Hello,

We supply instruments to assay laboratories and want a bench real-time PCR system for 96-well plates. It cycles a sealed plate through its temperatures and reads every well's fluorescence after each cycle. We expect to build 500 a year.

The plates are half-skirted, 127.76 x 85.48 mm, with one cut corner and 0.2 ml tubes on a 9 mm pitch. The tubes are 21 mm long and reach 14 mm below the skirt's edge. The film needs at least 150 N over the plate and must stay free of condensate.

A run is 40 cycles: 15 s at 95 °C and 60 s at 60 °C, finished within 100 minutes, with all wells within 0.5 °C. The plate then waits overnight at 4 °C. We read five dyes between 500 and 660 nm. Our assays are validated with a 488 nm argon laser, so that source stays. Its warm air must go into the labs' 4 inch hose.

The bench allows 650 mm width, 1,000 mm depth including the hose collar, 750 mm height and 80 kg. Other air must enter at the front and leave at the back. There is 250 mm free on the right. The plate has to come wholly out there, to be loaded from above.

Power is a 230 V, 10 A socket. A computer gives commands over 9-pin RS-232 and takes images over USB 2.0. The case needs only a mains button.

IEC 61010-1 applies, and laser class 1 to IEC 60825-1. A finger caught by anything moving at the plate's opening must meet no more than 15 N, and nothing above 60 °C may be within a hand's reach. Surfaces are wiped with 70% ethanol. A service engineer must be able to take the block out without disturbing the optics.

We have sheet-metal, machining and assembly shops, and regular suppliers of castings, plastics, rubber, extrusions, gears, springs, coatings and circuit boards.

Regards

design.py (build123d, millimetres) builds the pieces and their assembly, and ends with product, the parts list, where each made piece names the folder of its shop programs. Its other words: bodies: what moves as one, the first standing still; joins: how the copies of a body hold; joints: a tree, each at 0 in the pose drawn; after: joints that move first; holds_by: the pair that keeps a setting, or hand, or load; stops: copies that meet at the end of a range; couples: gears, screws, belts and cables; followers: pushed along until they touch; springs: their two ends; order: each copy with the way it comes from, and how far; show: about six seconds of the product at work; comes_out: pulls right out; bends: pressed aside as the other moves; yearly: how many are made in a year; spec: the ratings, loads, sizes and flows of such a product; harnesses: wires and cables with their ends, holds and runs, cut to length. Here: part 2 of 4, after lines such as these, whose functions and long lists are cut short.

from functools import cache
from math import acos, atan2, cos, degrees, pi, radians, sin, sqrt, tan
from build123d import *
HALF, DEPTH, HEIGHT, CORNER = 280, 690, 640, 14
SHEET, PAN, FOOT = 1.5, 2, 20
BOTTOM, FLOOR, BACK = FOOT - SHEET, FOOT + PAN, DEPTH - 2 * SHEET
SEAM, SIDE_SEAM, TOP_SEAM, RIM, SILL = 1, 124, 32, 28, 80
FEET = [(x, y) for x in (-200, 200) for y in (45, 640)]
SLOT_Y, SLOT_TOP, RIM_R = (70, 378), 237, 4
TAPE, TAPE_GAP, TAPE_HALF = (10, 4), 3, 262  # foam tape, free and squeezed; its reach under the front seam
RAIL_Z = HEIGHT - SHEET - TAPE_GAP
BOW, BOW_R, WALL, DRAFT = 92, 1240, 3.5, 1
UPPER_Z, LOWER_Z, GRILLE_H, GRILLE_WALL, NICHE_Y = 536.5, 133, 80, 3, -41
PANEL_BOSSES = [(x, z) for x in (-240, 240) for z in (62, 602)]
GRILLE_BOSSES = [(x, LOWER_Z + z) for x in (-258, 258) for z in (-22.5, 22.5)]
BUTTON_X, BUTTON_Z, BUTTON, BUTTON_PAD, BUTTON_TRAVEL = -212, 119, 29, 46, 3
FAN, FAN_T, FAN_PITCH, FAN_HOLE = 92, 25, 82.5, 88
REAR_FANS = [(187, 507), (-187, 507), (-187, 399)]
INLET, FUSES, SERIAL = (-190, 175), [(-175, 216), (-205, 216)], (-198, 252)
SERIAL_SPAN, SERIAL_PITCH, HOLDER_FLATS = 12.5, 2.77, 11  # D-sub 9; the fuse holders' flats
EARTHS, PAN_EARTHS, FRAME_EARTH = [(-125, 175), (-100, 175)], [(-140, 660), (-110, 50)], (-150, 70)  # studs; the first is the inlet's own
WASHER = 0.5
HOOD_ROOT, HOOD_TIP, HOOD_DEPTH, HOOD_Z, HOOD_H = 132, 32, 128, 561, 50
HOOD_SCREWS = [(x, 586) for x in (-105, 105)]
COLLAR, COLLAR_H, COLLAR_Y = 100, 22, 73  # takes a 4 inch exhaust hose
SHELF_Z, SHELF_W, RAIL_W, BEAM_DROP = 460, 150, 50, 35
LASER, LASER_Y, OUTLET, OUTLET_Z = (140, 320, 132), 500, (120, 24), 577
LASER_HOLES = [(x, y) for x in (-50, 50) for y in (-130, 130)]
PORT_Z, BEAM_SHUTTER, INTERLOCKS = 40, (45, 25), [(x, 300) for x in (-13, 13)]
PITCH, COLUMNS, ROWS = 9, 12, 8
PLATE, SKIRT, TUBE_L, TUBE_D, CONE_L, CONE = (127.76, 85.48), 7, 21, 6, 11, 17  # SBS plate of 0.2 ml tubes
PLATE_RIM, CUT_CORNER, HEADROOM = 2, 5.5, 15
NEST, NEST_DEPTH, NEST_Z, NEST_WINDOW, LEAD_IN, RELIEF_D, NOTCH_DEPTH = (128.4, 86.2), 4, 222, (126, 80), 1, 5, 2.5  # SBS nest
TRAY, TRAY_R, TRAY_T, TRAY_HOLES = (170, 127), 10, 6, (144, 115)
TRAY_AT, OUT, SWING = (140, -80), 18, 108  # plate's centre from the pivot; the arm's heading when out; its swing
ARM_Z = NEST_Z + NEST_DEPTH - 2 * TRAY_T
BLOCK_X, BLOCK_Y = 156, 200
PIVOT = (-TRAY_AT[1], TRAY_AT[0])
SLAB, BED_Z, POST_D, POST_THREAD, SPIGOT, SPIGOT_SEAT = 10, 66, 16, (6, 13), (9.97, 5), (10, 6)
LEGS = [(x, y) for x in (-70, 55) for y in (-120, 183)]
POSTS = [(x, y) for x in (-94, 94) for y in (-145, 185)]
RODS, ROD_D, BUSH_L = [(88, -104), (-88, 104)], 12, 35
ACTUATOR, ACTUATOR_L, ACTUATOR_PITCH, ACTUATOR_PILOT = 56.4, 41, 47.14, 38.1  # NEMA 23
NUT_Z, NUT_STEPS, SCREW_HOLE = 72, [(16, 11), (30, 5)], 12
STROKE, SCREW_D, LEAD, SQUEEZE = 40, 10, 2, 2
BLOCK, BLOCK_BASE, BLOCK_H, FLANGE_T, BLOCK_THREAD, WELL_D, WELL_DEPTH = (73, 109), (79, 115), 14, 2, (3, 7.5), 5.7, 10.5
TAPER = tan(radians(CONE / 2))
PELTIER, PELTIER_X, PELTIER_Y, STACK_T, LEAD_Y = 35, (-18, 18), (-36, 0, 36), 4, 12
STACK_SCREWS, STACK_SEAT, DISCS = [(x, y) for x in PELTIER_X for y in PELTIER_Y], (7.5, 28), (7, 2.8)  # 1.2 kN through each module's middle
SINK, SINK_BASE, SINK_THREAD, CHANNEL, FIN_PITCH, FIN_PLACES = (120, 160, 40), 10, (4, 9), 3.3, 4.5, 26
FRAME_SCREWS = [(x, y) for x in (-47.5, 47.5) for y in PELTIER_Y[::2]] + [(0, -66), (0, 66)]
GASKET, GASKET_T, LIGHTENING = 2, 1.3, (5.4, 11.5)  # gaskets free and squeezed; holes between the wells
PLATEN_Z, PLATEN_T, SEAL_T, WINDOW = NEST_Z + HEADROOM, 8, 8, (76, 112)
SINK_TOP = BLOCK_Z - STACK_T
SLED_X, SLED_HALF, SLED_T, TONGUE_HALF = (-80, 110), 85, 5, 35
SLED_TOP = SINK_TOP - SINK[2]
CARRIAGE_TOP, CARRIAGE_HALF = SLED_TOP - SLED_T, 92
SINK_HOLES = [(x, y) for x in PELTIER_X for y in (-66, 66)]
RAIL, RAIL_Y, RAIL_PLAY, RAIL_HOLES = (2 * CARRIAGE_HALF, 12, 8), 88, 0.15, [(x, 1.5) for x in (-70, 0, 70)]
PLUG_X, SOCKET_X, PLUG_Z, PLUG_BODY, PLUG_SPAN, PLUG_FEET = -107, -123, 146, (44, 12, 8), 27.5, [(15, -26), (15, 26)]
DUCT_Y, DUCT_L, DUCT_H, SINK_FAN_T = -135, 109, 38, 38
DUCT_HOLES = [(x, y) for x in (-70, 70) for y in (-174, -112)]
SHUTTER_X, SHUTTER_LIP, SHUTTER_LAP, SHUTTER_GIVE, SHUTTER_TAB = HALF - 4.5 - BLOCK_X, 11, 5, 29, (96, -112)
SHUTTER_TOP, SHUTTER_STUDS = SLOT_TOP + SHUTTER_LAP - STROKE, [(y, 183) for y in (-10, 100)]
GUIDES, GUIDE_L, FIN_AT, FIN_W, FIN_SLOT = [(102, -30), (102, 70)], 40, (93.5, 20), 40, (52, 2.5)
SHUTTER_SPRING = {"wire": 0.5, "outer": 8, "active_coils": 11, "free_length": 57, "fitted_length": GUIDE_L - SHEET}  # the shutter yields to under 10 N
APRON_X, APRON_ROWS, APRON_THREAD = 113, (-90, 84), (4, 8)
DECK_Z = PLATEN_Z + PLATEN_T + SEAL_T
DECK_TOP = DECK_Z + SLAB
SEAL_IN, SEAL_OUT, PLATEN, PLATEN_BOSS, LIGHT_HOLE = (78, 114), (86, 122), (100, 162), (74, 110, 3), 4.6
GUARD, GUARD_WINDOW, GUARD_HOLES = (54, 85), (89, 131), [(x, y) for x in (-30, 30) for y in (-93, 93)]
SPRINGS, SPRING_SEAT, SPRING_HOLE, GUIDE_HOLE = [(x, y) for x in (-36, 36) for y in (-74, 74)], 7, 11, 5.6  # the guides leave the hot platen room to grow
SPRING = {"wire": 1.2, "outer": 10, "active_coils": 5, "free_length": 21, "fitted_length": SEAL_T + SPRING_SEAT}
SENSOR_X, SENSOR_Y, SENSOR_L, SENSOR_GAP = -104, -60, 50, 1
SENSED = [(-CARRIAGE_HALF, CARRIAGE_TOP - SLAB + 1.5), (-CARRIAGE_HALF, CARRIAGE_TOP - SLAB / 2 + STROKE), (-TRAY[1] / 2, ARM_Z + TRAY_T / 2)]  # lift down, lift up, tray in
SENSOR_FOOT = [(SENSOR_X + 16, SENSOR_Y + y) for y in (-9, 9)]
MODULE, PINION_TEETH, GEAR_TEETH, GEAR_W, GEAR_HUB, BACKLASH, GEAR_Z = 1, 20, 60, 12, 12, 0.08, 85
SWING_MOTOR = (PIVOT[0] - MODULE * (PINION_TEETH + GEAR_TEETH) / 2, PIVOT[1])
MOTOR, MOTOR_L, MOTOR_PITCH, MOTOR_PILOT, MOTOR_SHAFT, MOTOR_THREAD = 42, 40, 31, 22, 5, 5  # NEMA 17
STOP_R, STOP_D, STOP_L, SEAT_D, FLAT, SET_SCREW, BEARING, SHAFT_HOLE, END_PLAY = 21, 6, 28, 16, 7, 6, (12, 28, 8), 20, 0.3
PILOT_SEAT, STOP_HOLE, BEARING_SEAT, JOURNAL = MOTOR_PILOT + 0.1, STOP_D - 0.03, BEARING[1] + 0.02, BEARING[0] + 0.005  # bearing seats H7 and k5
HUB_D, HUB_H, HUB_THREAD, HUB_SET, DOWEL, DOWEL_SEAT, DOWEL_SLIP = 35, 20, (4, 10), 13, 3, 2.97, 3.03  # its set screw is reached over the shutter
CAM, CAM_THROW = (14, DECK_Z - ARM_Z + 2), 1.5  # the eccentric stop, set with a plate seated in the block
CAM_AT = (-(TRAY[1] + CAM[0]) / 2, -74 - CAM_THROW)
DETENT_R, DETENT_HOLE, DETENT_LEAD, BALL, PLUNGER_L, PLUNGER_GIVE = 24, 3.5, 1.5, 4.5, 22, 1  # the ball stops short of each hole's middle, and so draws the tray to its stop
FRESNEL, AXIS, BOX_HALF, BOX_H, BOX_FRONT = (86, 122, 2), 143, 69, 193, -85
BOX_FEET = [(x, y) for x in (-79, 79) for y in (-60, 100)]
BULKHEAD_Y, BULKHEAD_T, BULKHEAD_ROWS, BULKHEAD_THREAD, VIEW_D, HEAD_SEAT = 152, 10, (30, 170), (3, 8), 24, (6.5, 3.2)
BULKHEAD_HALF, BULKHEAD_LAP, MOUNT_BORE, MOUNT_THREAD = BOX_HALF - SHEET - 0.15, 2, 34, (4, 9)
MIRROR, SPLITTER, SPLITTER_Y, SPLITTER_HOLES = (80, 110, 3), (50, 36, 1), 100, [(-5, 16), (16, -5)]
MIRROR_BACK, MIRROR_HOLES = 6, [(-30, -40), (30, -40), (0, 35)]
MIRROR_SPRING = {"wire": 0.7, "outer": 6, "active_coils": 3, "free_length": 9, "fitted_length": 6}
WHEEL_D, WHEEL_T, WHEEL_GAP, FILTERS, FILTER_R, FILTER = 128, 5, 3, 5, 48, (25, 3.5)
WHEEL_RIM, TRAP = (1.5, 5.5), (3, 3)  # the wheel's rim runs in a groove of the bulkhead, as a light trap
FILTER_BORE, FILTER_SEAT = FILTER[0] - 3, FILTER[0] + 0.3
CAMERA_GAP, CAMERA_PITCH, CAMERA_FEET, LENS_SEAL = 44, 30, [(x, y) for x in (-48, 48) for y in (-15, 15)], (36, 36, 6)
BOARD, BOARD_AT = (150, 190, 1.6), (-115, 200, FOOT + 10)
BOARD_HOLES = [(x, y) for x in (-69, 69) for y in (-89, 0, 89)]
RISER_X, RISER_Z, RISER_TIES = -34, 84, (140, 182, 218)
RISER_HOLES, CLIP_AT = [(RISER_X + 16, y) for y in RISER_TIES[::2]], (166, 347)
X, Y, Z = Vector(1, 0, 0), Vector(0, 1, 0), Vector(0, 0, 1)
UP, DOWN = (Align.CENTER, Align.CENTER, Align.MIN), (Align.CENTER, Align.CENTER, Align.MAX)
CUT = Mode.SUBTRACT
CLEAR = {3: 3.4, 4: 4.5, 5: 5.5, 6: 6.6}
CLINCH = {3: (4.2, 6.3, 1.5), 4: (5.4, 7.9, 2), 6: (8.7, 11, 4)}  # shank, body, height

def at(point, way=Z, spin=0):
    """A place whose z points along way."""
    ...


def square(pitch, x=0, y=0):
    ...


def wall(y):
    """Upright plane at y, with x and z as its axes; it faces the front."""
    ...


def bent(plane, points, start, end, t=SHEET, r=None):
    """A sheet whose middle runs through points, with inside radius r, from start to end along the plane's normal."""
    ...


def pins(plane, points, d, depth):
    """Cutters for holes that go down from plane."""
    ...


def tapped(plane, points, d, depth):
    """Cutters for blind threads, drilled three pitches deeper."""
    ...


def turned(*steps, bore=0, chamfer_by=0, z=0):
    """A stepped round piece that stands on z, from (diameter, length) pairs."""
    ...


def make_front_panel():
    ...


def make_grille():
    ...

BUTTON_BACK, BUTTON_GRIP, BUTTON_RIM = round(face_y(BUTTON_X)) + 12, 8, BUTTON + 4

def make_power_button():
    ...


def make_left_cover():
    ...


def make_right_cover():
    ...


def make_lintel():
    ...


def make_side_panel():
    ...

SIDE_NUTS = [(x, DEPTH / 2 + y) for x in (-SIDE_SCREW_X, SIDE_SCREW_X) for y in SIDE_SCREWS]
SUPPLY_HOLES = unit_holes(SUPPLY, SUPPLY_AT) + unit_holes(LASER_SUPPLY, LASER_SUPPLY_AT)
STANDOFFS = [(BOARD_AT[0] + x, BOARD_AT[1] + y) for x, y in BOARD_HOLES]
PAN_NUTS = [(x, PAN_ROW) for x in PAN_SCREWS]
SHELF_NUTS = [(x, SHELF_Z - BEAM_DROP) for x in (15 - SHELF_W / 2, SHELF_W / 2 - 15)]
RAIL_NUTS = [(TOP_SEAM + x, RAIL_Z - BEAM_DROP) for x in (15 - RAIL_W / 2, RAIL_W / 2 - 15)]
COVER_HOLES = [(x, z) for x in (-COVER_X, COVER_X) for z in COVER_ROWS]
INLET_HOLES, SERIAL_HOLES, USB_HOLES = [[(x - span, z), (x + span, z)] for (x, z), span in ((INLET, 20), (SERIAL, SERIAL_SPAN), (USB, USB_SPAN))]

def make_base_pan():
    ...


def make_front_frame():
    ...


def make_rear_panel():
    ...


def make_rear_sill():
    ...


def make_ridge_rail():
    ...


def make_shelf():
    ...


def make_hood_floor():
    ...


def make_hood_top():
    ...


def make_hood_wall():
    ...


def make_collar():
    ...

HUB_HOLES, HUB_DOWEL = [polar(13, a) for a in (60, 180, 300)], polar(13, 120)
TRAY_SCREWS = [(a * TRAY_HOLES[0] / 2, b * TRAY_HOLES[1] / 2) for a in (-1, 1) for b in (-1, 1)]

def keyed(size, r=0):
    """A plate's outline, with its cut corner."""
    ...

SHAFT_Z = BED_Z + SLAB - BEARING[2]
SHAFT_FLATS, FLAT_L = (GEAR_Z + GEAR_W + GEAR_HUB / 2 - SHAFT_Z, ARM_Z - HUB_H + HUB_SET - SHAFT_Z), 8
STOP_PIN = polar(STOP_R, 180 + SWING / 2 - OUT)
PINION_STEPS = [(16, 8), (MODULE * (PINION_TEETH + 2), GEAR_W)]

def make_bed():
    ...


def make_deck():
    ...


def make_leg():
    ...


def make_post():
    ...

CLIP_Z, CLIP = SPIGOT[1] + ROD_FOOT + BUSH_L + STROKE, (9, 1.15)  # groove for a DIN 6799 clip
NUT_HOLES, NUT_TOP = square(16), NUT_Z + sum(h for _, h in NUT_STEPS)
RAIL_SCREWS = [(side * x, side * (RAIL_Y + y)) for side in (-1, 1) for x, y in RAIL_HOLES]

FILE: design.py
def make_shutter():
    x, top = SHUTTER_X - SHEET / 2, SHUTTER_TOP - SHEET / 2
    with BuildPart() as shutter:
        add(bent(Plane.XZ, [(x, CARRIAGE_TOP), (x, top), (x - SHUTTER_LIP, top)], BLOCK_Y - SLOT_Y[1] + 2, BLOCK_Y - SLOT_Y[0] - 2, r=3))
        with Locations((SHUTTER_TAB[0] + 3, SHUTTER_TAB[1], top)):  # its sensor's target
            Box(20, 20, SHEET)
        add(pins(Plane.YZ.offset(SHUTTER_X), SHUTTER_STUDS, 3, SHEET), mode=CUT)
    return shutter.part


def make_shutter_bracket():
    """Springs hold it up against the guide screws' heads; its fin runs in the sled, and lets either end give way."""
    x, z, (fin_x, fin_y) = SHUTTER_X - 1.5 * SHEET, SLED_TOP + GUIDE_L - SHEET / 2, FIN_AT
    with BuildPart() as bracket:
        add(bent(Plane.XZ, [(fin_x, SLED_TOP + SHUTTER_GIVE), (fin_x, z), (x, z), (x, SHUTTER_STUDS[0][1] + 7)], -126, 12 - GUIDES[0][1]))
        with Locations((fin_x, fin_y, CARRIAGE_TOP + 0.5)):
            Box(SHEET, FIN_W, SHUTTER_GIVE + SLED_T, align=UP)
        with Locations((105, 111, z)):
            Box(10, 20, SHEET, mode=CUT)
        add(pins(Plane.XY.offset(z + SHEET), GUIDES, CLEAR[6], 2 * SHEET) + pins(Plane.YZ.offset(SHUTTER_X), SHUTTER_STUDS, CLEAR[3], 2 * SHEET), mode=CUT)
    return bracket.part


def make_apron():
    """Closes the slot below the raised shutter."""
    with BuildPart() as apron:
        with BuildSketch(Plane.YZ):
            with Locations((sum(SLOT_Y) / 2 - BLOCK_Y, -0.5)):
                RectangleRounded(SLOT_Y[1] - SLOT_Y[0] + 12, STROKE + 4, 2, align=DOWN[1:])
            with Locations(*[(y, -SLAB / 2) for y in APRON_ROWS]):
                Circle(CLEAR[4] / 2, mode=CUT)
        extrude(amount=SHEET)
    return apron.part


def make_sensor_bracket():
    x, base = SENSOR_X + PAN / 2, BED_Z + SLAB
    with BuildPart() as bracket:
        add(bent(Plane.XZ, [(x + 24, PAN / 2), (x, PAN / 2), (x, SENSED[2][1] + 12 - base)], -SENSOR_Y - 17, -SENSOR_Y + 17, PAN))
        add(pins(Plane.XY.offset(PAN), SENSOR_FOOT, CLEAR[4], PAN), mode=CUT)
        add(pins(Plane.YZ.offset(SENSOR_X + PAN), [(SENSOR_Y, z - base) for _, z in SENSED], 8.4, PAN), mode=CUT)
    return bracket.part


# ---------------------------------------------------------------- thermal stack and heated cover

SINK_SENSORS = [(y, SINK[2] - SINK_BASE / 2) for y in (62, -18)]  # cut-out, thermistor


def sink_section():
    width, _, height = SINK
    places = [FIN_PITCH * (k - (FIN_PLACES - 1) / 2) for k in range(FIN_PLACES)]
    with BuildSketch(mode=Mode.PRIVATE) as section:
        Rectangle(width, height, align=UP[1:])
        with Locations(*[(x, 0) for x in places if abs(abs(x) - PELTIER_X[1]) > FIN_PITCH]):  # two ribs stay for the screws
            Rectangle(CHANNEL, height - SINK_BASE, align=UP[1:], mode=CUT)
    return section.sketch


def make_heat_sink():
    with BuildPart() as sink:
        extrude(Plane.XZ * sink_section(), SINK[1] / 2, both=True)
        add(tapped(Plane.XY.offset(SINK[2]), FRAME_SCREWS, 3, 6.5) + tapped(-Plane.XY, SINK_HOLES, *SINK_THREAD), mode=CUT)
        add(pins(-Plane.XY, STACK_SCREWS, *STACK_SEAT) + pins(-Plane.XY, STACK_SCREWS, CLEAR[3], SINK[2]), mode=CUT)
        add(tapped(Plane((-SINK[0] / 2, 0, 0), Z, -X), [(z, y) for y, z in SINK_SENSORS], *SINK_THREAD), mode=CUT)
    return sink.part


def grid(rows, columns):
    return [(PITCH * (i - (rows - 1) / 2), PITCH * (j - (columns - 1) / 2)) for i in range(rows) for j in range(columns)]


WELLS = grid(ROWS, COLUMNS)
PROBES, PROBE, PROBE_BED, TAIL_D, TAIL_BED = (PITCH / 2, -PITCH / 2), (10, 2, 2), (14, 2.5, 2.1), 0.7, (1.5, 1)  # thermistor, thermal fuse


def make_sample_block():
    with BuildPart() as block:
        for size, height in ((BLOCK_BASE, FLANGE_T), (BLOCK, BLOCK_H)):
            with BuildSketch():
                RectangleRounded(*size, 3)
            extrude(amount=height)
        with Locations(*[(x, y, BLOCK_H) for x, y in WELLS]):  # holes for 0.2 ml tubes
            Cone(WELL_D / 2 - WELL_DEPTH * TAPER, WELL_D / 2, WELL_DEPTH, align=DOWN, mode=CUT)
        add(pins(Plane.XY.offset(BLOCK_H), [p for p in grid(ROWS - 1, COLUMNS - 1) if p not in STACK_SCREWS], *LIGHTENING), mode=CUT)
        add(tapped(-Plane.XY, STACK_SCREWS, *BLOCK_THREAD), mode=CUT)
        with BuildSketch():  # the probes lie under the middle wells
            with Locations(*[(0, y) for y in PROBES]):
                SlotOverall(*PROBE_BED[:2])
        extrude(amount=PROBE_BED[2], mode=CUT)
        with Locations(*[(0, y) for y in PROBES]):
            Box(BLOCK_BASE[0], *TAIL_BED, align=(Align.MAX, Align.CENTER, Align.MIN), mode=CUT)
    return block.part


def ring(outer, inner, t, r=3):
    with BuildPart(mode=Mode.PRIVATE) as loop:
        with BuildSketch():
            RectangleRounded(*outer, r)
            RectangleRounded(*inner, 3, mode=CUT)
        extrude(amount=t)
    return loop.part


FRAME_WALL, FRAME_IN, FRAME_FOOT, FOOT_T, FRAME_H = 2, (80, 116), (104, 142), 3, STACK_T + FLANGE_T
SCREEN_H = STACK_T + BLOCK_H + 8.5 - GASKET_T  # reaches up inside the plate's skirt, and keeps light and draughts from the tubes
GASKET_OUT = [s + 7 for s in FRAME_IN]
LEADS = [y + side * LEAD_Y for y in PELTIER_Y for side in (-1, 1)]
LEAD_D, LEAD_Z, PROBE_Z = 1.4, 2.2, STACK_T + TAIL_BED[1] / 2  # heights above the sink
NOTCH, LEAD_NOTCH, PROBE_NOTCH = (18, 3.2), 2, 4.2


def frame_notch(height):
    """A way out for a module's lead or a probe."""
    with BuildPart(mode=Mode.PRIVATE) as notch:
        with BuildSketch():
            with Locations((-(FRAME_IN[0] + FRAME_FOOT[0]) / 4, 0)):
                Rectangle(*NOTCH)
        extrude(amount=height, taper=3)
    return notch.part


def frame_room():
    with BuildPart(mode=Mode.PRIVATE) as room:
        for size, height in ((FRAME_IN, FRAME_H), ([s + 1 for s in BLOCK], SCREEN_H)):
            with BuildSketch():
                RectangleRounded(*size, 3)
            extrude(amount=height, taper=DRAFT / 2)
        add([Pos(0, y) * frame_notch(height) for rows, height in ((LEADS, LEAD_NOTCH), (PROBES, PROBE_NOTCH)) for y in rows])
    return room.part


def make_stack_frame():
    with BuildPart() as frame:
        for size, height in ((FRAME_FOOT, FOOT_T), ([s + 2 * FRAME_WALL for s in FRAME_IN], FRAME_H + FRAME_WALL), ([s + 1 + 2 * FRAME_WALL for s in BLOCK], SCREEN_H)):
            with BuildSketch():
                RectangleRounded(*size, 5)
            extrude(amount=height, taper=DRAFT)
        add(frame_room(), mode=CUT)
        add(pins(Plane.XY, FRAME_SCREWS, 6, GASKET_T))  # stops that set the gaskets' squeeze
        add(pins(Plane.XY.offset(FOOT_T), FRAME_SCREWS, CLEAR[3], FOOT_T + GASKET_T), mode=CUT)
    return frame.part


def make_block_gasket():
    return ring(BLOCK_BASE, BLOCK, GASKET)


def make_sink_gasket():
    return ring(GASKET_OUT, FRAME_IN, GASKET)


def make_fan_duct():
    m, half, top = SHEET / 2, SINK[0] / 2, DUCT_H - SHEET / 2
    front, rear = DUCT_Y - DUCT_L / 2, DUCT_Y + DUCT_L / 2
    with BuildPart() as duct:
        add(bent(Plane.XZ, [(-77, m), (m - half, m), (m - half, top), (half - m, top), (half - m, m), (77, m)], -rear, -front - 2))
        add(bent(Plane.YZ, [(front - m, 0.5), (front - m, top), (rear, top)], 4 - half, half - 4))
        with Locations((0, -RAIL_Y)):
            Box(RAIL[0], RAIL[1] + 4, RAIL[2] + 0.5, align=UP, mode=CUT)
        roof = Plane.XY.offset(DUCT_H)
        add(pins(roof, [(0, DUCT_Y)], FAN_HOLE, SHEET) + pins(roof, square(FAN_PITCH, 0, DUCT_Y), CLINCH[4][0], SHEET), mode=CUT)
        add(pins(Plane.XY.offset(SHEET), DUCT_HOLES, CLEAR[4], SHEET), mode=CUT)
    return duct.part


def make_platen():
    top = Plane.XY.offset(PLATEN_T)
    with BuildPart() as platen:
        with BuildSketch(top):
            RectangleRounded(*PLATEN, 6)
        extrude(amount=PLATEN_BOSS[2] - PLATEN_T)
        add(pane(PLATEN_BOSS, 3))  # enters the plate's rim
        add(pins(top, WELLS, LIGHT_HOLE, PLATEN_T) + pins(top, SPRINGS, 4, PLATEN_T), mode=CUT)
    return platen.part


def make_platen_guard():
    """A cool tray round the hot platen; the plate rises through its window."""
    m, top, (x, y) = SHEET / 2, DECK_Z - PLATEN_Z, GUARD
    side = [(y - m, m), (y - m, top - m), (y + 15, top - m)]
    with BuildPart() as guard:
        add(bent(Plane.XZ, [(m - x, top - 0.5), (m - x, m), (x - m, m), (x - m, top - 0.5)], 4 - y, y - 4))
        add(bent(Plane.YZ, [*[(-a, b) for a, b in reversed(side)], *side], 4 - x, x - 4))
        add(pane((*GUARD_WINDOW, SHEET), 3), mode=CUT)
        with Locations((-x, 0)):  # way out for the heater's tail
            Box(8, 22, top, align=UP, mode=CUT)
        add(pins(Plane.XY.offset(top), GUARD_HOLES, CLEAR[4], SHEET), mode=CUT)
    return guard.part


def make_light_seal():
    return ring(SEAL_OUT, SEAL_IN, SEAL_T)


def coil(spring):
    return turned((spring["outer"], spring["fitted_length"]), bore=spring["outer"] - 2 * spring["wire"])


def make_cover_spring():
    return coil(SPRING)


def make_shutter_spring():
    return coil(SHUTTER_SPRING)


# ---------------------------------------------------------------- optics

BOX_SIDE, BOX_TOP, BOX_REAR = BOX_HALF - SHEET / 2, BOX_H - SHEET / 2, BULKHEAD_Y + BULKHEAD_T - BULKHEAD_LAP
BULKHEAD_BACK, BULKHEAD_MID = BOX_REAR + BULKHEAD_LAP, (BULKHEAD_Y + BOX_REAR) / 2
MIRROR_WALL = MIRROR[2] + MIRROR_BACK + MIRROR_SPRING["fitted_length"] + SHEET
SLOPE = AXIS + (MIRROR_WALL - SHEET / 2) * sqrt(2)  # the mirror's wall: z = y + SLOPE
KNEE = BOX_TOP - SLOPE


def housing_wall(side, *upper):
    """A side wall with its foot, cut back along the mirror's slope; side is -1 at the left."""
    foot = [(side * (BOX_HALF + 17), SHEET / 2), (side * BOX_SIDE, SHEET / 2)]
    knee = [(KNEE - 8, BOX_TOP - 5), (KNEE + 3, BOX_TOP - 5), (KNEE + 3, BOX_H)] if side < 0 else [(KNEE - 2, BOX_TOP + 1)]
    with BuildPart(mode=Mode.PRIVATE) as plate:
        add(bent(Plane.XZ, [*foot, *upper], -BOX_REAR, SHEET - BOX_FRONT))
        with BuildSketch(Plane.YZ):
            Polygon((BOX_FRONT - 2, BOX_FRONT + SLOPE + 1), *knee, (BOX_FRONT - 2, BOX_H), align=None)
        extrude(amount=BOX_HALF, both=True, mode=CUT)
        add(pins(Plane.XY.offset(SHEET), BOX_FEET, CLEAR[4], SHEET), mode=CUT)
        add(pins(Plane.YZ.offset(BOX_HALF), [(BULKHEAD_MID, z) for z in BULKHEAD_ROWS], CLEAR[3], 2 * BOX_HALF), mode=CUT)
    return plate.part


def make_optical_housing():
    inner = BOX_HALF - SHEET
    with BuildPart() as housing:
        add(housing_wall(-1, (-BOX_SIDE, BOX_TOP), (inner, BOX_TOP)))
        add(bent(Plane.YZ, [(BOX_FRONT, TAPE_GAP), (BOX_FRONT, BOX_FRONT + SLOPE), (KNEE - 5, BOX_TOP - 5)], 0.3 - inner, inner))
        add(bent(Plane.YZ, [(0, SLOPE), (KNEE, BOX_TOP), (BOX_REAR, BOX_TOP)], 4 - BOX_HALF, inner))
        add(pins(Plane.XY.offset(BOX_H), [(x, SPLITTER_Y + y) for x, y in SPLITTER_HOLES], CLEAR[4], SHEET), mode=CUT)
        add(pins(Plane.YZ, [(SPLITTER_Y, AXIS)], 12.2, BOX_HALF), mode=CUT)
        add(pins(Plane((0, 0, AXIS), X, Z - Y).offset(MIRROR_WALL + 1), MIRROR_HOLES, CLEAR[3], SHEET + 2), mode=CUT)
    return housing.part


def make_housing_side():
    return housing_wall(1, (BOX_SIDE, BOX_H))


def make_mirror_plate():
    """Three screws against springs tilt the mirror."""
    with BuildPart() as plate:
        add(pane((*MIRROR[:2], MIRROR_BACK), 3))
        add(pins(Plane.XY.offset(MIRROR_BACK), MIRROR_HOLES, 3, MIRROR_BACK), mode=CUT)
    return plate.part


def make_mirror_spring():
    return coil(MIRROR_SPRING)


def make_bulkhead():
    """Lies on z = 0 with its inner face up; y is the height above the deck. Its rim laps the housing's end."""
    top, hub = Plane.XY.offset(BULKHEAD_T), (0, AXIS - FILTER_R)
    with BuildPart() as plate:
        for half, height, t in ((BOX_HALF, BOX_H, BULKHEAD_LAP), (BULKHEAD_HALF, BOX_H - SHEET - 0.3, BULKHEAD_T)):
            with BuildSketch() as outline:
                Rectangle(2 * half, height, align=UP[1:])
                fillet(outline.vertices().group_by(Axis.Y)[-1], 2)
            extrude(amount=t)
        for points, d in (([(0, AXIS)], VIEW_D), ([hub], PILOT_SEAT), ([(0, AXIS - 2 * FILTER_R)], 8), (square(MOTOR_PITCH, *hub), CLEAR[3]), ([(x, AXIS + y) for x, y in CAMERA_FEET], 4)):
            add(pins(top, points, d, BULKHEAD_T), mode=CUT)
        add(Pos(hub) * turned((WHEEL_D - WHEEL_RIM[0] + TRAP[0], TRAP[1]), bore=WHEEL_D - WHEEL_RIM[0] - TRAP[0], z=BULKHEAD_T - TRAP[1]), mode=CUT)
        for side in (-1, 1):
            edge = Plane((side * BULKHEAD_HALF, 0, BULKHEAD_BACK - BULKHEAD_MID), Y, side * X)
            add(tapped(edge, [(z, 0) for z in BULKHEAD_ROWS], *BULKHEAD_THREAD), mode=CUT)
    return plate.part


def make_splitter_mount():
    """Its origin lies on the optical axis, which runs along y."""
    face = SPLITTER[2] * sqrt(2)
    top = BOX_H - SHEET - AXIS
    with BuildPart() as mount:
        with BuildSketch(Plane.XY.offset(top)):
            Polygon((22, face - 20), (22, 22), (face - 20, 22), (face - 20, 20), (20, face - 20), align=None)
        extrude(amount=-top - 20)
        add(pins(wall(-25), [(0, 0)], MOUNT_BORE, 50) + tapped(Plane.XY.offset(top), SPLITTER_HOLES, *MOUNT_THREAD), mode=CUT)
    return mount.part


FILTER_SEATS = [(FILTER_R * sin(2 * pi * k / FILTERS), FILTER_R * cos(2 * pi * k / FILTERS)) for k in range(FILTERS)]
WHEEL_HUB = (16, 8)


def make_filter_wheel():
    wall_t, rim = WHEEL_RIM
    top = Plane.XY.offset(rim + WHEEL_T)
    with BuildPart() as wheel:
        add(turned((WHEEL_D, rim + WHEEL_T), WHEEL_HUB, bore=MOTOR_SHAFT))
        Cylinder(WHEEL_D / 2 - wall_t, rim, align=UP, mode=CUT)
        add(pins(top, FILTER_SEATS, FILTER_BORE, WHEEL_T) + pins(top, FILTER_SEATS, FILTER_SEAT, FILTER[1]), mode=CUT)
        add(pins(top, [(0, -FILTER_R)], 3, WHEEL_T) + pins(Plane.YZ.offset(8), [(0, rim + WHEEL_T + WHEEL_HUB[1] / 2)], 3, 8), mode=CUT)
    return wheel.part


def make_camera_bracket():
    """Open above and below, where the lens's rings are set."""
    m, top = PAN / 2, Plane.XY.offset(CAMERA_GAP)
    side = [(37, CAMERA_GAP - m), (37, m), (CAMERA_FEET[-1][0] + 8, m)]
    with BuildPart() as bracket:
        add(bent(Plane.XZ, [*[(-a, b) for a, b in reversed(side)], *side], -24, 24, PAN))
        add(pins(top, [(0, 0)], 32, PAN) + pins(top, square(CAMERA_PITCH), CLEAR[3], PAN) + pins(-Plane.XY, CAMERA_FEET, CLEAR[4], PAN), mode=CUT)
    return bracket.part


def make_lens_seal():
    with BuildPart() as seal:
        add(pane(LENS_SEAL, 3))
        Hole(VIEW_D / 2)
    return seal.part


def make_cable_bracket():
    x, z = RISER_X + SHEET / 2, FLOOR + SHEET / 2
    with BuildPart() as bracket:
        add(bent(Plane.XZ, [(RISER_X + 24, z), (x, z), (x, RISER_Z + 6)], -RISER_TIES[-1] - 12, -RISER_TIES[0] + 12))
        add(pins(Plane.XY.offset(FLOOR + SHEET), RISER_HOLES, CLINCH[4][0], SHEET), mode=CUT)
        add(pins(Plane.YZ.offset(RISER_X + SHEET), [(y + side, RISER_Z) for y in RISER_TIES for side in (-4, 4)], 4, SHEET), mode=CUT)
    return bracket.part


def make_controller():
    with BuildPart() as board:
        with BuildSketch():
            Rectangle(*BOARD[:2])
            with Locations(*BOARD_HOLES):
                Circle(1.6, mode=CUT)
        extrude(amount=BOARD[2])
    return board.part


# ---------------------------------------------------------------- bought parts

@cache
def standard(name):
    kind, size = name.split()
    d, length = [float(v) for v in (size.lstrip("M") + "x0").split("x")[:2]]
    with BuildPart() as part:
        if kind in ("ISO4762", "ISO7380", "TAPPING"):
            head, high = {"ISO4762": ({3: 5.5, 4: 7, 5: 8.5, 6: 10}.get(d), d), "ISO7380": (10.5 if d == 6 else 1.9 * d, 0.55 * d), "TAPPING": (1.9 * d, 0.83 * d)}[kind]
            add(turned((d, length), (head, high), z=-length))
            rim = part.edges().sort_by(Axis.Z)[-1]
            chamfer(rim, 0.1 * high) if kind == "ISO4762" else fillet(rim, 0.8 * high)
            with BuildSketch(Plane.XY.offset(high)):
                RegularPolygon(0.31 * d, 6, major_radius=False)
            extrude(amount=-high / 2, mode=CUT)
        elif kind == "ISO10642":
            add(turned((d, length), z=-length))
            Cone(d / 2, 1.12 * d, 0.62 * d, align=DOWN)
            with BuildSketch():
                RegularPolygon(0.31 * d, 6, major_radius=False)
            extrude(amount=-0.4 * d, mode=CUT)
        elif kind in ("ISO4017", "ISO4032", "ISO4035", "ISO10511"):
            flats, high = {3: (5.5, 2.4), 4: (7, 3.2), 5: (8, 3.5), 8: (13, 4), 12: (18, 6)}[d]
            with BuildSketch():
                RegularPolygon(flats / 2, 6, major_radius=False)
            extrude(amount=high)
            if kind == "ISO10511":
                add(turned((flats - 0.4, d + 1)))
            add(turned((d, length), z=-length)) if kind == "ISO4017" else Hole(d / 2)
        elif kind == "CLINCH":
            add(turned((CLINCH[d][0], 0.9), CLINCH[d][1:], bore=d, z=-0.9))
        elif kind == "DIN6799":
            add(turned((18.5, 1.1), bore=d))
            Box(10, 7.6, 4, align=(Align.MIN, Align.CENTER, Align.CENTER), mode=CUT)
        else:
            outer, high, bore, z = {"ISO4026": (d, length, 0, -length), "ISO8734": (d, length, 0, 0), "STUD": (d, length, 0, 0), "STANDOFF": (4.2, length, d, 0),
                                    "INSERT": (d + 1, length, d, -length), "DIN6798": (2 * d, WASHER, d + 0.3, 0)}[kind]
            add(turned((outer, high), bore=bore, z=z))
    return part.part


def make_foot():
    return turned((40, FOOT), (6, 10), chamfer_by=0.5)


def make_fan(t=FAN_T):
    with BuildPart() as fan:
        with BuildSketch():
            RectangleRounded(FAN, FAN, 5)
            Circle(FAN_HOLE / 2, mode=CUT)
            Circle(18)
        extrude(amount=t)
        with PolarLocations(31, 4, 45):
            Box(30, 3, 3, align=UP)
        with Locations((0, 0, 14)):
            with PolarLocations(28, 7):
                Box(26, 22, 1.2, rotation=(35, 0, 0))
        add(pins(Plane.XY.offset(t), square(FAN_PITCH), 4.4, t), mode=CUT)
    return fan.part


GUARD_WIRE = 1.6


def make_fan_guard():
    reach = FAN_PITCH / sqrt(2)
    with BuildPart() as guard:
        with Locations((0, 0, 1.3 * GUARD_WIRE)):
            for r in range(14, 47, 8):
                Torus(r, GUARD_WIRE / 2)
        with PolarLocations((reach + 10) / 2, 4, 45):
            Box(reach - 15, GUARD_WIRE, GUARD_WIRE, align=UP)
        with PolarLocations(reach, 4, 45):
            add(turned((8, GUARD_WIRE), bore=4.6))
    return guard.part


def make_stepper(size=MOTOR, length=MOTOR_L, pitch=MOTOR_PITCH, pilot=MOTOR_PILOT, thread=(3, MOTOR_THREAD)):
    with BuildPart() as motor:
        Box(size, size, length, align=DOWN)
        chamfer(motor.edges().filter_by(Axis.Z), 4)
        Cylinder(pilot / 2, 2, align=UP)
        add(pins(Plane.XY, square(pitch), *thread) + pins(Plane.XY.offset(2), [(0, 0)], 5.05, 32), mode=CUT)
    return motor.part


def make_stepper_shaft():
    with BuildPart() as shaft:
        add(turned((4.99, 54), z=-30))
        with Locations((3, 0, 6)):
            Box(2, 5, 18, align=UP, mode=CUT)
    return shaft.part


SCREW_L, ACTUATOR_THREAD = CARRIAGE_TOP - 1 - BED_Z, (4, 8)


def make_lead_screw():
    return turned((4.99, 32.5), (SCREW_D, SCREW_L - 2.5), z=-30)


def make_lift_nut():
    with BuildPart() as nut:
        add(turned(*NUT_STEPS, bore=SCREW_D))  # Tr10x2
        add(pins(-Plane.XY, NUT_HOLES, 3, NUT_TOP - NUT_Z), mode=CUT)
    return nut.part


def shoulder_screw(d, length, thread):
    """Its shoulder stands on z = 0."""
    with BuildPart() as screw:
        add(turned((d - 1, thread), (d, length), (d + 4, 4), z=-thread))
        with BuildSketch(Plane.XY.offset(length + 4)):
            RegularPolygon(d / 4, 6, major_radius=False)
        extrude(amount=-2.5, mode=CUT)
    return screw.part


def make_detent():
    with BuildPart() as body:
        Cylinder(4, PLUNGER_L, align=DOWN)
        add(pins(Plane.XY, [(0, 0)], BALL + 0.1, BALL), mode=CUT)
    return body.part


def boxed(size, holes, plane=-Plane.XY, d=4):
    """A cased unit on z = 0 with its fixing threads."""
    with BuildPart(mode=Mode.PRIVATE) as unit:
        Box(*size, align=UP)
        fillet(unit.edges().filter_by(Axis.Z), 3)
        add(pins(plane, holes, d, 9), mode=CUT)
    return unit.part


def make_laser():
    with BuildPart() as head:
        add(boxed(LASER, LASER_HOLES))
        with BuildSketch(wall(LASER[1] / 2)):  # the blower's outlet
            with Locations((0, OUTLET_Z - SHELF_Z)):
                Rectangle(OUTLET[0] + 4, OUTLET[1] + 4)
                Rectangle(*OUTLET, mode=CUT)
        extrude(amount=LASER_Y + LASER[1] / 2 - BACK)
        add(pins(wall(-LASER[1] / 2), [(0, PORT_Z)], 25.4, 7), mode=CUT)  # 1"-32 port
    return head.part


def make_camera():
    with BuildPart() as camera:
        add(boxed((70, 70, 70), square(CAMERA_PITCH), d=3))
        add(pins(-Plane.XY, [(0, 0)], 25.4, 6), mode=CUT)  # C-mount
    return camera.part


def make_camera_lens():
    return turned((30, 40), (25.4, 4), z=-40)


def pane(size, r=0):
    with BuildPart() as glass:
        with BuildSketch():
            RectangleRounded(*size[:2], r) if r else Rectangle(*size[:2])
        extrude(amount=size[2])
    return glass.part


LEAD_END, TAIL_END = -61, -46


def make_peltier():
    with BuildPart() as pair:
        with Locations(*[(x, 0) for x in PELTIER_X]):
            Box(PELTIER, PELTIER, STACK_T, align=UP)
            Hole(2.35)
        add(pins(Plane.YZ.offset(2), [(y, LEAD_Z) for y in (-LEAD_Y, LEAD_Y)], LEAD_D, 2 - LEAD_END))
    return pair.part


def make_probe():
    with BuildPart() as probe:
        with Locations((0, 0, PROBE_BED[2])):
            Box(*PROBE, align=DOWN)
        add(pins(Plane.YZ, [(0, PROBE_Z - STACK_T)], TAIL_D, -TAIL_END))
    return probe.part


def drawer_connector(nose, mouth=None):
    """Its flange stands on z = 0; the solder cups are below."""
    with BuildPart() as half:
        add([pane((64, 18, 3), 3), pane((*nose, 12.5), 3), Pos(0, 0, -PLUG_BODY[2]) * pane(PLUG_BODY, 2)])
        if mouth:
            add(Pos(0, 0, 3) * pane((*mouth, 10), 3), mode=CUT)
        else:
            chamfer(half.edges().group_by(Axis.Z)[-1], 1.5)
        add(pins(Plane.XY.offset(3), [(-PLUG_SPAN, 0), (PLUG_SPAN, 0)], CLEAR[3], 3), mode=CUT)
    return half.part


def sealant(height, z, d):
    """What fills a notch of the stack frame round a lead that lies z above the sink."""
    with BuildPart() as plug:
        add(frame_notch(height))
        with Locations((-FRAME_IN[0] / 2 - FRAME_WALL / 2 - 0.1, 0)):
            Box(FRAME_WALL, NOTCH[1], height, align=UP, mode=Mode.INTERSECT)
        add(pins(Plane.YZ, [(0, z - GASKET_T)], d, -LEAD_END), mode=CUT)
    return plug.part


def make_heater():
    with BuildPart() as foil:
        with BuildSketch():
            Rectangle(*WINDOW)
            Rectangle(56, 16, align=(Align.MAX, Align.CENTER))
            with Locations(*WELLS):
                Circle(2.8, mode=CUT)
        extrude(amount=0.3)
    return foil.part


def make_pcr_plate():
    tip = TUBE_D / 2 - CONE_L * TAPER
    with BuildPart() as tube:
        with BuildSketch(Plane.XZ):
            Polygon((0, 0), (tip, 0), (TUBE_D / 2, CONE_L), (TUBE_D / 2, TUBE_L), (2.7, TUBE_L), (2.7, CONE_L), (tip - 0.26, 0.3), (0, 0.3), align=None)
        revolve(axis=Axis.Z)
    with BuildPart() as plate:
        extrude(keyed(PLATE, 3.2) - keyed([s - 3 for s in PLATE], 3), SKIRT + PLATE_RIM)
        with BuildSketch(Plane.XY.offset(SKIRT)):
            add(keyed(PLATE, 3.2))
            with GridLocations(PITCH, PITCH, COLUMNS, ROWS):
                Circle(2.85, mode=CUT)
        extrude(amount=-1)
        with Locations(*[(y, x, SKIRT - TUBE_L) for x, y in WELLS]):
            add(tube.part)
    return plate.part


def make_power_switch():
    with BuildPart() as switch:
        Box(24, 24, 28, align=DOWN)
        Cylinder(6, 12, align=UP)
        add(pins(Plane.XY.offset(12), [(0, 0)], 6.1, 30), mode=CUT)
        add(pins(Plane.XY.offset(-5), [(0, 0)], 9.2, 3 + BUTTON_TRAVEL), mode=CUT)
    return switch.part


def make_switch_plunger():
    return turned((9, 3), (6, 5 + NICHE_Y + WALL - BUTTON_BACK + BUTTON_GRIP), z=-8)


def make_tie_mount():
    with BuildPart() as mount:
        add(pane((19, 19, 1.5), 2))
        Box(9, 9, 5, align=UP)
        with Locations((0, 0, 2.5)):
            with PolarLocations(0, 2, angular_range=180):
                Box(10, 4, 2, mode=CUT)
    return mount.part


def make_cable_clip():
    with BuildPart() as clip:
        with BuildSketch(Plane.YZ):
            with Locations((2.5, 1)):
                Rectangle(15, 2)
            with Locations((10, 3)):
                Circle(3)
                Circle(1.6, mode=CUT)
        extrude(amount=4.5, both=True)
        Hole(CLEAR[3] / 2)
    return clip.part


def socket(flange, body, mouth, span):
    """A flanged panel socket: the flange stands on z = 0 and the body goes down."""
    with BuildPart() as part:
        add(pane(flange, 3))
        add(Pos(0, 0, -body[2]) * pane(body, 2))
        add([Pos(0, 0, flange[2] - mouth[2]) * pane(mouth, 2), *pins(Plane.XY.offset(flange[2]), [(-span, 0), (span, 0)], 3.2, flange[2])], mode=CUT)
    return part.part


def make_serial_socket():
    with BuildPart() as part:
        add([pane((30.8, 12.5, 1), 1), Pos(0, 0, -8) * pane((19.3, 10.8, 8), 2)])  # D-sub 9, shell E
        with BuildSketch() as shell:
            Trapezoid(17.2, 7.9, 80)
            fillet(shell.vertices(), 2.5)
        extrude(amount=7)
        add(pins(Plane.XY.offset(7), [(SERIAL_PITCH * (k - 4) / 2, 1.42 if k % 2 else -1.42) for k in range(9)], 1.1, 5), mode=CUT)
        add(pins(Plane.XY.offset(1), [(-SERIAL_SPAN, 0), (SERIAL_SPAN, 0)], 3.1, 1), mode=CUT)
    return part.part


JACK = (2.85, 0.635)  # 4-40 UNC


def jack(high, stud=0):
    """A jack post for the plug's thumb screw, or its nut."""
    with BuildPart() as part:
        with BuildSketch():
            RegularPolygon(4.75 / 2, 6, major_radius=False, rotation=30)
        extrude(amount=high)
        add(pins(Plane.XY.offset(high), [(0, 0)], JACK[0], 4), mode=CUT)
        if stud:
            add(pins(Plane.XY, [(0, 0)], JACK[0], stud))
    return part.part


def make_fuse_holder():
    with BuildPart() as holder:
        add(turned((16, 9), (12, 12), (10.8, 22)))
        with Locations(*[(side * (HOLDER_FLATS / 2 + 1), 0, 9) for side in (-1, 1)]):
            Box(2, 12, 12, align=UP, mode=CUT)
    return holder.part


# ---------------------------------------------------------------- places

CELL = Pos(BLOCK_X, BLOCK_Y)


def cell(x=0, y=0, z=0, way=Z, spin=0):
    """A place given from the block's centre."""
    return CELL * at((x, y, z), way, spin)


def optic(x, y, z=AXIS, way=Z):
    return cell(x, y, DECK_TOP + z, way)


def arm(z):
    return cell(*PIVOT, z, spin=OUT)


def tray(z):
    return arm(z) * Pos(*TRAY_AT)


def level(points, z, way=Z, base=Pos()):
    return [base * at((x, y, z), way) for x, y in points]


def upright(points, y, way):
    return [at((x, y, z), way) for x, z in points]


BED_TOP, CARRIAGE_Z, OUTSIDE = BED_Z + SLAB, CARRIAGE_TOP - SLAB, BACK + SHEET
HOOD = Pos(0, OUTSIDE, HOOD_Z)
PINION = cell(*SWING_MOTOR, GEAR_Z - PINION_STEPS[0][1], spin=180 + 180 / PINION_TEETH)
WHEEL = optic(0, BULKHEAD_Y - WHEEL_GAP, AXIS - FILTER_R, -Y)
WHEEL_MOTOR = optic(0, BULKHEAD_BACK, AXIS - FILTER_R, -Y)
CAMERA = optic(0, BULKHEAD_BACK + CAMERA_GAP, way=Y)
FOLD = optic(0, 0) * Rot(45, 0, 0)
RIDGE, PORT = Pos(TOP_SEAM, 0, RAIL_Z), at((0, LASER_Y - LASER[1] / 2, SHELF_Z + PORT_Z), -Y)
SWITCH = at((BUTTON_X, NICHE_Y + WALL, BUTTON_Z), -Y)
SINK_FAN = cell(0, DUCT_Y, CARRIAGE_TOP + DUCT_H)
FAN_SCREWS = [p for fan in REAR_FANS for p in square(FAN_PITCH, *fan)]
BEARINGS = [arm(SHAFT_Z), arm(DECK_Z - END_PLAY)]
BALL_Z = GEAR_Z - sqrt((BALL / 2) ** 2 - (DETENT_HOLE / 2 - DETENT_R * radians(DETENT_LEAD)) ** 2)
BRACKETS = [cell(PLUG_X, 0, SLED_TOP), cell(SOCKET_X, 0, CARRIAGE_TOP, spin=180)]
CONNECTORS = [cell(PLUG_X, 0, PLUG_Z, -X), cell(SOCKET_X, 0, PLUG_Z, X)]
EARTH_SEATS = upright(EARTHS, BACK - 1, -Y) + level(PAN_EARTHS, FLOOR + 1) + upright([FRAME_EARTH], 1, Y)  # on the ring terminals

HARDWARE = {  # set screws, shoulder screws and the screws of motors, hub, stack, lift nut, stop, mirror and flag go in with threadlocker
    "Pan nut": ("CLINCH M4", upright(PAN_NUTS, PAN, Y) + upright(PAN_NUTS, BACK - PAN, -Y) + level(SIDE_NUTS, FLOOR)),
    "Foot nut": ("CLINCH M6", level(FEET, FLOOR)),
    "Standoff": ("STANDOFF M3x10", level(STANDOFFS, FOOT)),
    "Shelf nut": ("CLINCH M4", upright(SHELF_NUTS, SHEET, Y) + upright(SHELF_NUTS, BACK - SHEET, -Y)),
    "Rail nut": ("CLINCH M4", upright(RAIL_NUTS, SHEET, Y) + upright(RAIL_NUTS, BACK - SHEET, -Y)),
    "Cover nut": ("CLINCH M4", upright(COVER_HOLES, BACK, -Y)),
    "Hood nut": ("CLINCH M4", upright(HOOD_SCREWS, DEPTH, Y)),
    "Duct nut": ("CLINCH M4", level(square(FAN_PITCH), -SHEET, -Z, SINK_FAN)),
    "Riser nut": ("CLINCH M4", level(RISER_HOLES, FLOOR + SHEET)),
    "Cover stud": ("STUD M4x12", upright(COVER_HOLES, -SHEET, Y)),  # pegs for the covers' front rims; they take no nuts

    "Earth stud": ("STUD M4x12", upright(EARTHS, OUTSIDE, -Y) + level(PAN_EARTHS, FOOT) + upright([FRAME_EARTH], -SHEET, Y)),
    "Earth washer": ("DIN6798 M4", EARTH_SEATS),
    "Earth nut": ("ISO4032 M4", [seat * Pos(0, 0, WASHER) for seat in EARTH_SEATS]),
    "Panel insert": ("INSERT M5x8", upright(PANEL_BOSSES, -SHEET, Y)),
    "Panel screw": ("ISO4017 M5x10", upright(PANEL_BOSSES, 0, Y)),
    "Grille screw": ("TAPPING 2.9x13", upright(GRILLE_BOSSES, NICHE_Y + WALL, Y)),
    "Front screw": ("ISO7380 M4x8", upright(PAN_NUTS + SHELF_NUTS + RAIL_NUTS, -SHEET, -Y)),
    "Rear screw": ("ISO7380 M4x8", upright(PAN_NUTS, DEPTH, Y) + upright(SHELF_NUTS + RAIL_NUTS, OUTSIDE, Y)),
    "Cover washer": ("DIN6798 M4", upright(COVER_HOLES, DEPTH, Y)),  # their teeth cut the paint and earth the sheet
    "Cover screw": ("ISO7380 M4x8", upright(COVER_HOLES, DEPTH + WASHER, Y)),
    "Side washer": ("DIN6798 M4", level(SIDE_NUTS, BOTTOM, -Z)),
    "Side screw": ("ISO7380 M4x8", level(SIDE_NUTS, BOTTOM - WASHER, -Z)),
    "Hood screw": ("ISO7380 M4x8", upright(HOOD_SCREWS, BACK, -Y)),
    "Supply screw": ("ISO7380 M4x8", level(SUPPLY_HOLES, FOOT, -Z)),
    "Riser screw": ("ISO7380 M4x8", level(RISER_HOLES, FOOT, -Z)),
    "Clip screw": ("ISO7380 M3x8", upright([CLIP_AT], OUTSIDE, Y)),
    "Clip nut": ("ISO4032 M3", upright([CLIP_AT], BACK - 2, -Y)),
    "Laser screw": ("ISO7380 M4x8", level(LASER_HOLES, SHELF_Z - SHEET, -Z, Pos(0, LASER_Y))),
    "Board screw": ("ISO7380 M3x8", level(STANDOFFS, BOARD_AT[2] + BOARD[2])),
    "Fan screw": ("ISO7380 M4x35", upright(FAN_SCREWS, OUTSIDE + GUARD_WIRE, Y)),
    "Fan nut": ("ISO10511 M4", upright(FAN_SCREWS, BACK - FAN_T, -Y)),
    "Socket screw": ("ISO7380 M3x8", upright(INLET_HOLES + USB_HOLES, OUTSIDE + 3, Y)),
    "Socket nut": ("ISO4032 M3", upright(INLET_HOLES + USB_HOLES, BACK, -Y)),
    "Holder nut": ("ISO4035 M12x1", upright(FUSES, BACK, -Y)),
    "Switch nut": ("ISO4035 M12x1", [SWITCH * Pos(0, 0, WALL)]),
    "Leg screw": ("ISO7380 M6x12", level(LEGS, FOOT, -Z, CELL)),
    "Bed screw": ("ISO4762 M6x20", level(LEGS, BED_TOP, Z, CELL)),
    "Post screw": ("ISO4762 M6x16", level(POSTS + RODS, BED_Z, -Z, CELL)),
    "Deck screw": ("ISO4762 M6x16", level(POSTS, DECK_TOP, Z, CELL)),
    "Motor screw": ("ISO4762 M3x14", level(square(MOTOR_PITCH, *SWING_MOTOR), BED_TOP, Z, CELL)),
    "Actuator screw": ("ISO4762 M4x16", level(square(ACTUATOR_PITCH), BED_TOP, Z, CELL)),
    "Flange screw": ("ISO4762 M3x40", level(NUT_HOLES, CARRIAGE_TOP - HEAD_SEAT[1], Z, CELL)),
    "Rail screw": ("ISO10642 M3x16", level(RAIL_SCREWS, CARRIAGE_TOP + RAIL[2] - 0.1, Z, CELL)),
    "Apron screw": ("ISO7380 M4x8", [cell(APRON_X + SHEET, y, CARRIAGE_TOP - SLAB / 2, X) for y in APRON_ROWS]),
    "Sink screw": ("ISO10642 M4x12", level(SINK_HOLES, CARRIAGE_TOP + 0.1, -Z, CELL)),
    "Stack screw": ("ISO4762 M3x25", level(STACK_SCREWS, SLED_TOP + STACK_SEAT[1] - DISCS[1], -Z, CELL)),
    "Frame screw": ("ISO4762 M3x10", level(FRAME_SCREWS, SINK_TOP + GASKET_T + FOOT_T, Z, CELL)),
    "Angle screw": ("ISO7380 M3x6", [p for bracket in BRACKETS for p in level(PLUG_FEET, SHEET, Z, bracket)]),
    "Connector screw": ("ISO7380 M3x10", [half * Pos(x, 0, 3) for half in CONNECTORS for x in (-PLUG_SPAN, PLUG_SPAN)]),
    "Connector nut": ("ISO10511 M3", [half * at((x, 0, -SHEET), -Z) for half in CONNECTORS for x in (-PLUG_SPAN, PLUG_SPAN)]),
    "Duct screw": ("ISO7380 M4x8", level(DUCT_HOLES, CARRIAGE_TOP + SHEET, Z, CELL)),
    "Sink fan screw": ("ISO7380 M4x45", level(square(FAN_PITCH), SINK_FAN_T + GUARD_WIRE, Z, SINK_FAN)),
    "Shutter stud": ("STUD M3x8", [cell(SHUTTER_X, y, z, -X) for y, z in SHUTTER_STUDS]),
    "Shutter nut": ("ISO10511 M3", [cell(SHUTTER_X - 2 * SHEET, y, z, -X) for y, z in SHUTTER_STUDS]),
    "Guard screw": ("ISO7380 M4x8", level(GUARD_HOLES, DECK_Z - SHEET, -Z, CELL)),
    "Stop screw": ("ISO4762 M5x50", [cell(*CAM_AT, DECK_Z - CAM[1], -Z)]),
    "Rod clip": ("DIN6799 9", level(RODS, BED_TOP - SPIGOT[1] + CLIP_Z, Z, CELL)),
    "Bracket screw": ("ISO7380 M4x8", level(SENSOR_FOOT, BED_TOP + PAN, Z, CELL)),
    "Sensor nut": ("ISO4035 M8x1", [cell(x, SENSOR_Y, z, way) for x, way in ((SENSOR_X, -X), (SENSOR_X + PAN, X)) for _, z in SENSED]
                   + [optic(0, BULKHEAD_BACK, AXIS - 2 * FILTER_R, Y), optic(*SHUTTER_TAB, 0)]),
    "Interlock nut": ("ISO4035 M8x1", level(INTERLOCKS, -SHEET, -Z, RIDGE)),
    "Stop pin": (f"ISO8734 {STOP_D}x{STOP_L}", [arm(GEAR_Z + GEAR_W - STOP_L) * Pos(*STOP_PIN)]),  # hardened dowel
    "Shaft set screw": (f"ISO4026 M{SET_SCREW}x8", [arm(SHAFT_Z + z) * at((FLAT + 8, 0, 0), X) for z in SHAFT_FLATS]),
    "Motor set screw": ("ISO4026 M3x6", [PINION * at((8, 0, 4), X), WHEEL * at((8, 0, WHEEL_T + 4), X)]),
    "Hub screw": ("ISO7380 M4x14", level(HUB_HOLES, TRAY_T, Z, arm(ARM_Z))),
    "Hub dowel": (f"ISO8734 {DOWEL}x12", [arm(ARM_Z - 6.5) * Pos(*HUB_DOWEL)]),
    "Adapter screw": ("ISO7380 M4x8", level(TRAY_SCREWS, 2 * TRAY_T - NOTCH_DEPTH, Z, tray(ARM_Z))),
    "Housing screw": ("ISO7380 M4x8", level(BOX_FEET, DECK_TOP + SHEET, Z, CELL)),
    "Splitter screw": ("ISO7380 M4x8", level(SPLITTER_HOLES, 0, Z, optic(0, SPLITTER_Y, BOX_H))),
    "Bulkhead screw": ("ISO7380 M3x8", [optic(s * BOX_HALF, BULKHEAD_MID, z, s * X) for s in (-1, 1) for z in BULKHEAD_ROWS]),
    "Wheel motor screw": ("ISO7380 M3x14", level(square(MOTOR_PITCH), BULKHEAD_T, Z, WHEEL_MOTOR)),
    "Camera screw": ("ISO7380 M3x8", level(square(CAMERA_PITCH), -PAN, -Z, CAMERA)),
    "Camera foot screw": ("ISO7380 M4x10", level(CAMERA_FEET, PAN - CAMERA_GAP, Z, CAMERA)),
    "Mirror screw": ("ISO4762 M3x12", level(MIRROR_HOLES, MIRROR_WALL, Z, FOLD)),
    "Flag screw": ("ISO7380 M3x5", [WHEEL * at((0, -FILTER_R, 0), -Z)]),
    "Expander nut": ("ISO4035 M12x1", [optic(SHEET - BOX_HALF, SPLITTER_Y, way=X)]),
}
MOUNTS = {  # tie mounts: what each sticks to, where, the way it faces, the way of its cable
    **{f"mains{k}": ("Base pan-1", (-218, y, FLOOR), Z, Y) for k, y in enumerate(range(90, 591, 125), 1)},
    "dc": ("Base pan-1", (-160, 345, FLOOR), Z, Y),
    **{f"floor{k}": ("Base pan-1", (-66, y, FLOOR), Z, Y) for k, y in enumerate(range(380, 631, 125), 1)},
    "drives1": ("Base pan-1", (5, 270, FLOOR), Z, X), "drives2": ("Base pan-1", (110, 270, FLOOR), Z, X),
    "optics1": ("Base pan-1", (-10, 340, FLOOR), Z, X),
    "signals": ("Carriage-1", (-2, 189, CARRIAGE_TOP), Z, X), "power": ("Carriage-1", (-2, 211, CARRIAGE_TOP), Z, X),
    "shut1": ("Base pan-1", (5, 55, FLOOR), Z, X), **{f"shut{k}": ("Optical housing-1", (x, BLOCK_Y + BOX_FRONT - SHEET / 2, 320), -Y, X) for k, x in ((2, 105), (3, 195))},
    "blower": ("Fan duct-1", (BLOCK_X - SINK[0] / 2, 100, 148), -X, Y),
    "cover1": ("Deck-1", (64, 325, DECK_Z), -Z, Y), "cover2": ("Deck-1", (64, 245, DECK_Z), -Z, Y),
    "optics2": ("Bulkhead-1", (102, BLOCK_Y + BULKHEAD_BACK, 316), Y, Z),
    "mains6": ("Rear panel-1", (-238, BACK, 150), -Y, Z),
    "rear1": ("Rear panel-1", (-66, BACK, 145), -Y, Z), "rear2": ("Rear panel-1", (-85, BACK, 225), -Y, Z), "rear3": ("Rear panel-1", (-85, BACK, 310), -Y, Z),
    "rear4": ("Rear panel-1", (-105, BACK, 430), -Y, Z), "rear5": ("Rear panel-1", (30, BACK, 357), -Y, X),
    "fibre": ("Shelf-1", (-60, 215, SHELF_Z), Z, X),
    **{f"shelf{k}": ("Shelf-1", (-SHELF_W / 2, y, SHELF_Z - 12.5), -X, Y) for k, y in enumerate((620, 490, 360), 1)},
}


def copies(piece, places):
    return [place * piece for place in places]


def hardware(name):
    return copies(standard(HARDWARE[name][0]), HARDWARE[name][1])


if __name__ == "__main__":
    assembly = Compound(children=[
        Pos() * make_base_pan(),  # Base pan-1
        Pos() * make_front_frame(),  # Front frame-1
        Pos() * make_rear_panel(),  # Rear panel-1
        Pos() * make_rear_sill(),  # Rear sill-1
        Pos(0, 0, SHELF_Z) * make_shelf(),  # Shelf-1
        RIDGE * make_ridge_rail(),  # Ridge rail-1
        Pos() * make_left_cover(),  # Left cover-1
        Pos() * make_right_cover(),  # Right cover-1
        Pos() * make_lintel(),  # Lintel-1
        *copies(make_side_panel(), [at((0, DEPTH / 2, 0), spin=a) for a in (180, 0)]),  # Side panel
        Pos() * make_front_panel(),  # Front panel-1
        Pos() * make_grille(),  # Grille-1
        Pos() * make_power_button(),  # Power button-1
        HOOD * make_hood_floor(),  # Hood floor-1
        HOOD * Pos(0, 0, SHEET) * make_hood_wall(),  # Hood wall-1
        HOOD * Pos(0, 0, HOOD_H - SHEET) * make_hood_top(),  # Hood top-1
        HOOD * Pos(0, COLLAR_Y, HOOD_H) * make_collar(),  # Collar-1
        *copies(make_leg(), level(LEGS, FLOOR, Z, CELL)),  # Leg
        cell(z=BED_Z) * make_bed(),  # Bed-1
        *copies(make_post(), level(POSTS, BED_TOP - SPIGOT[1], Z, CELL)),  # Post
        cell(z=DECK_Z) * make_deck(),  # Deck-1
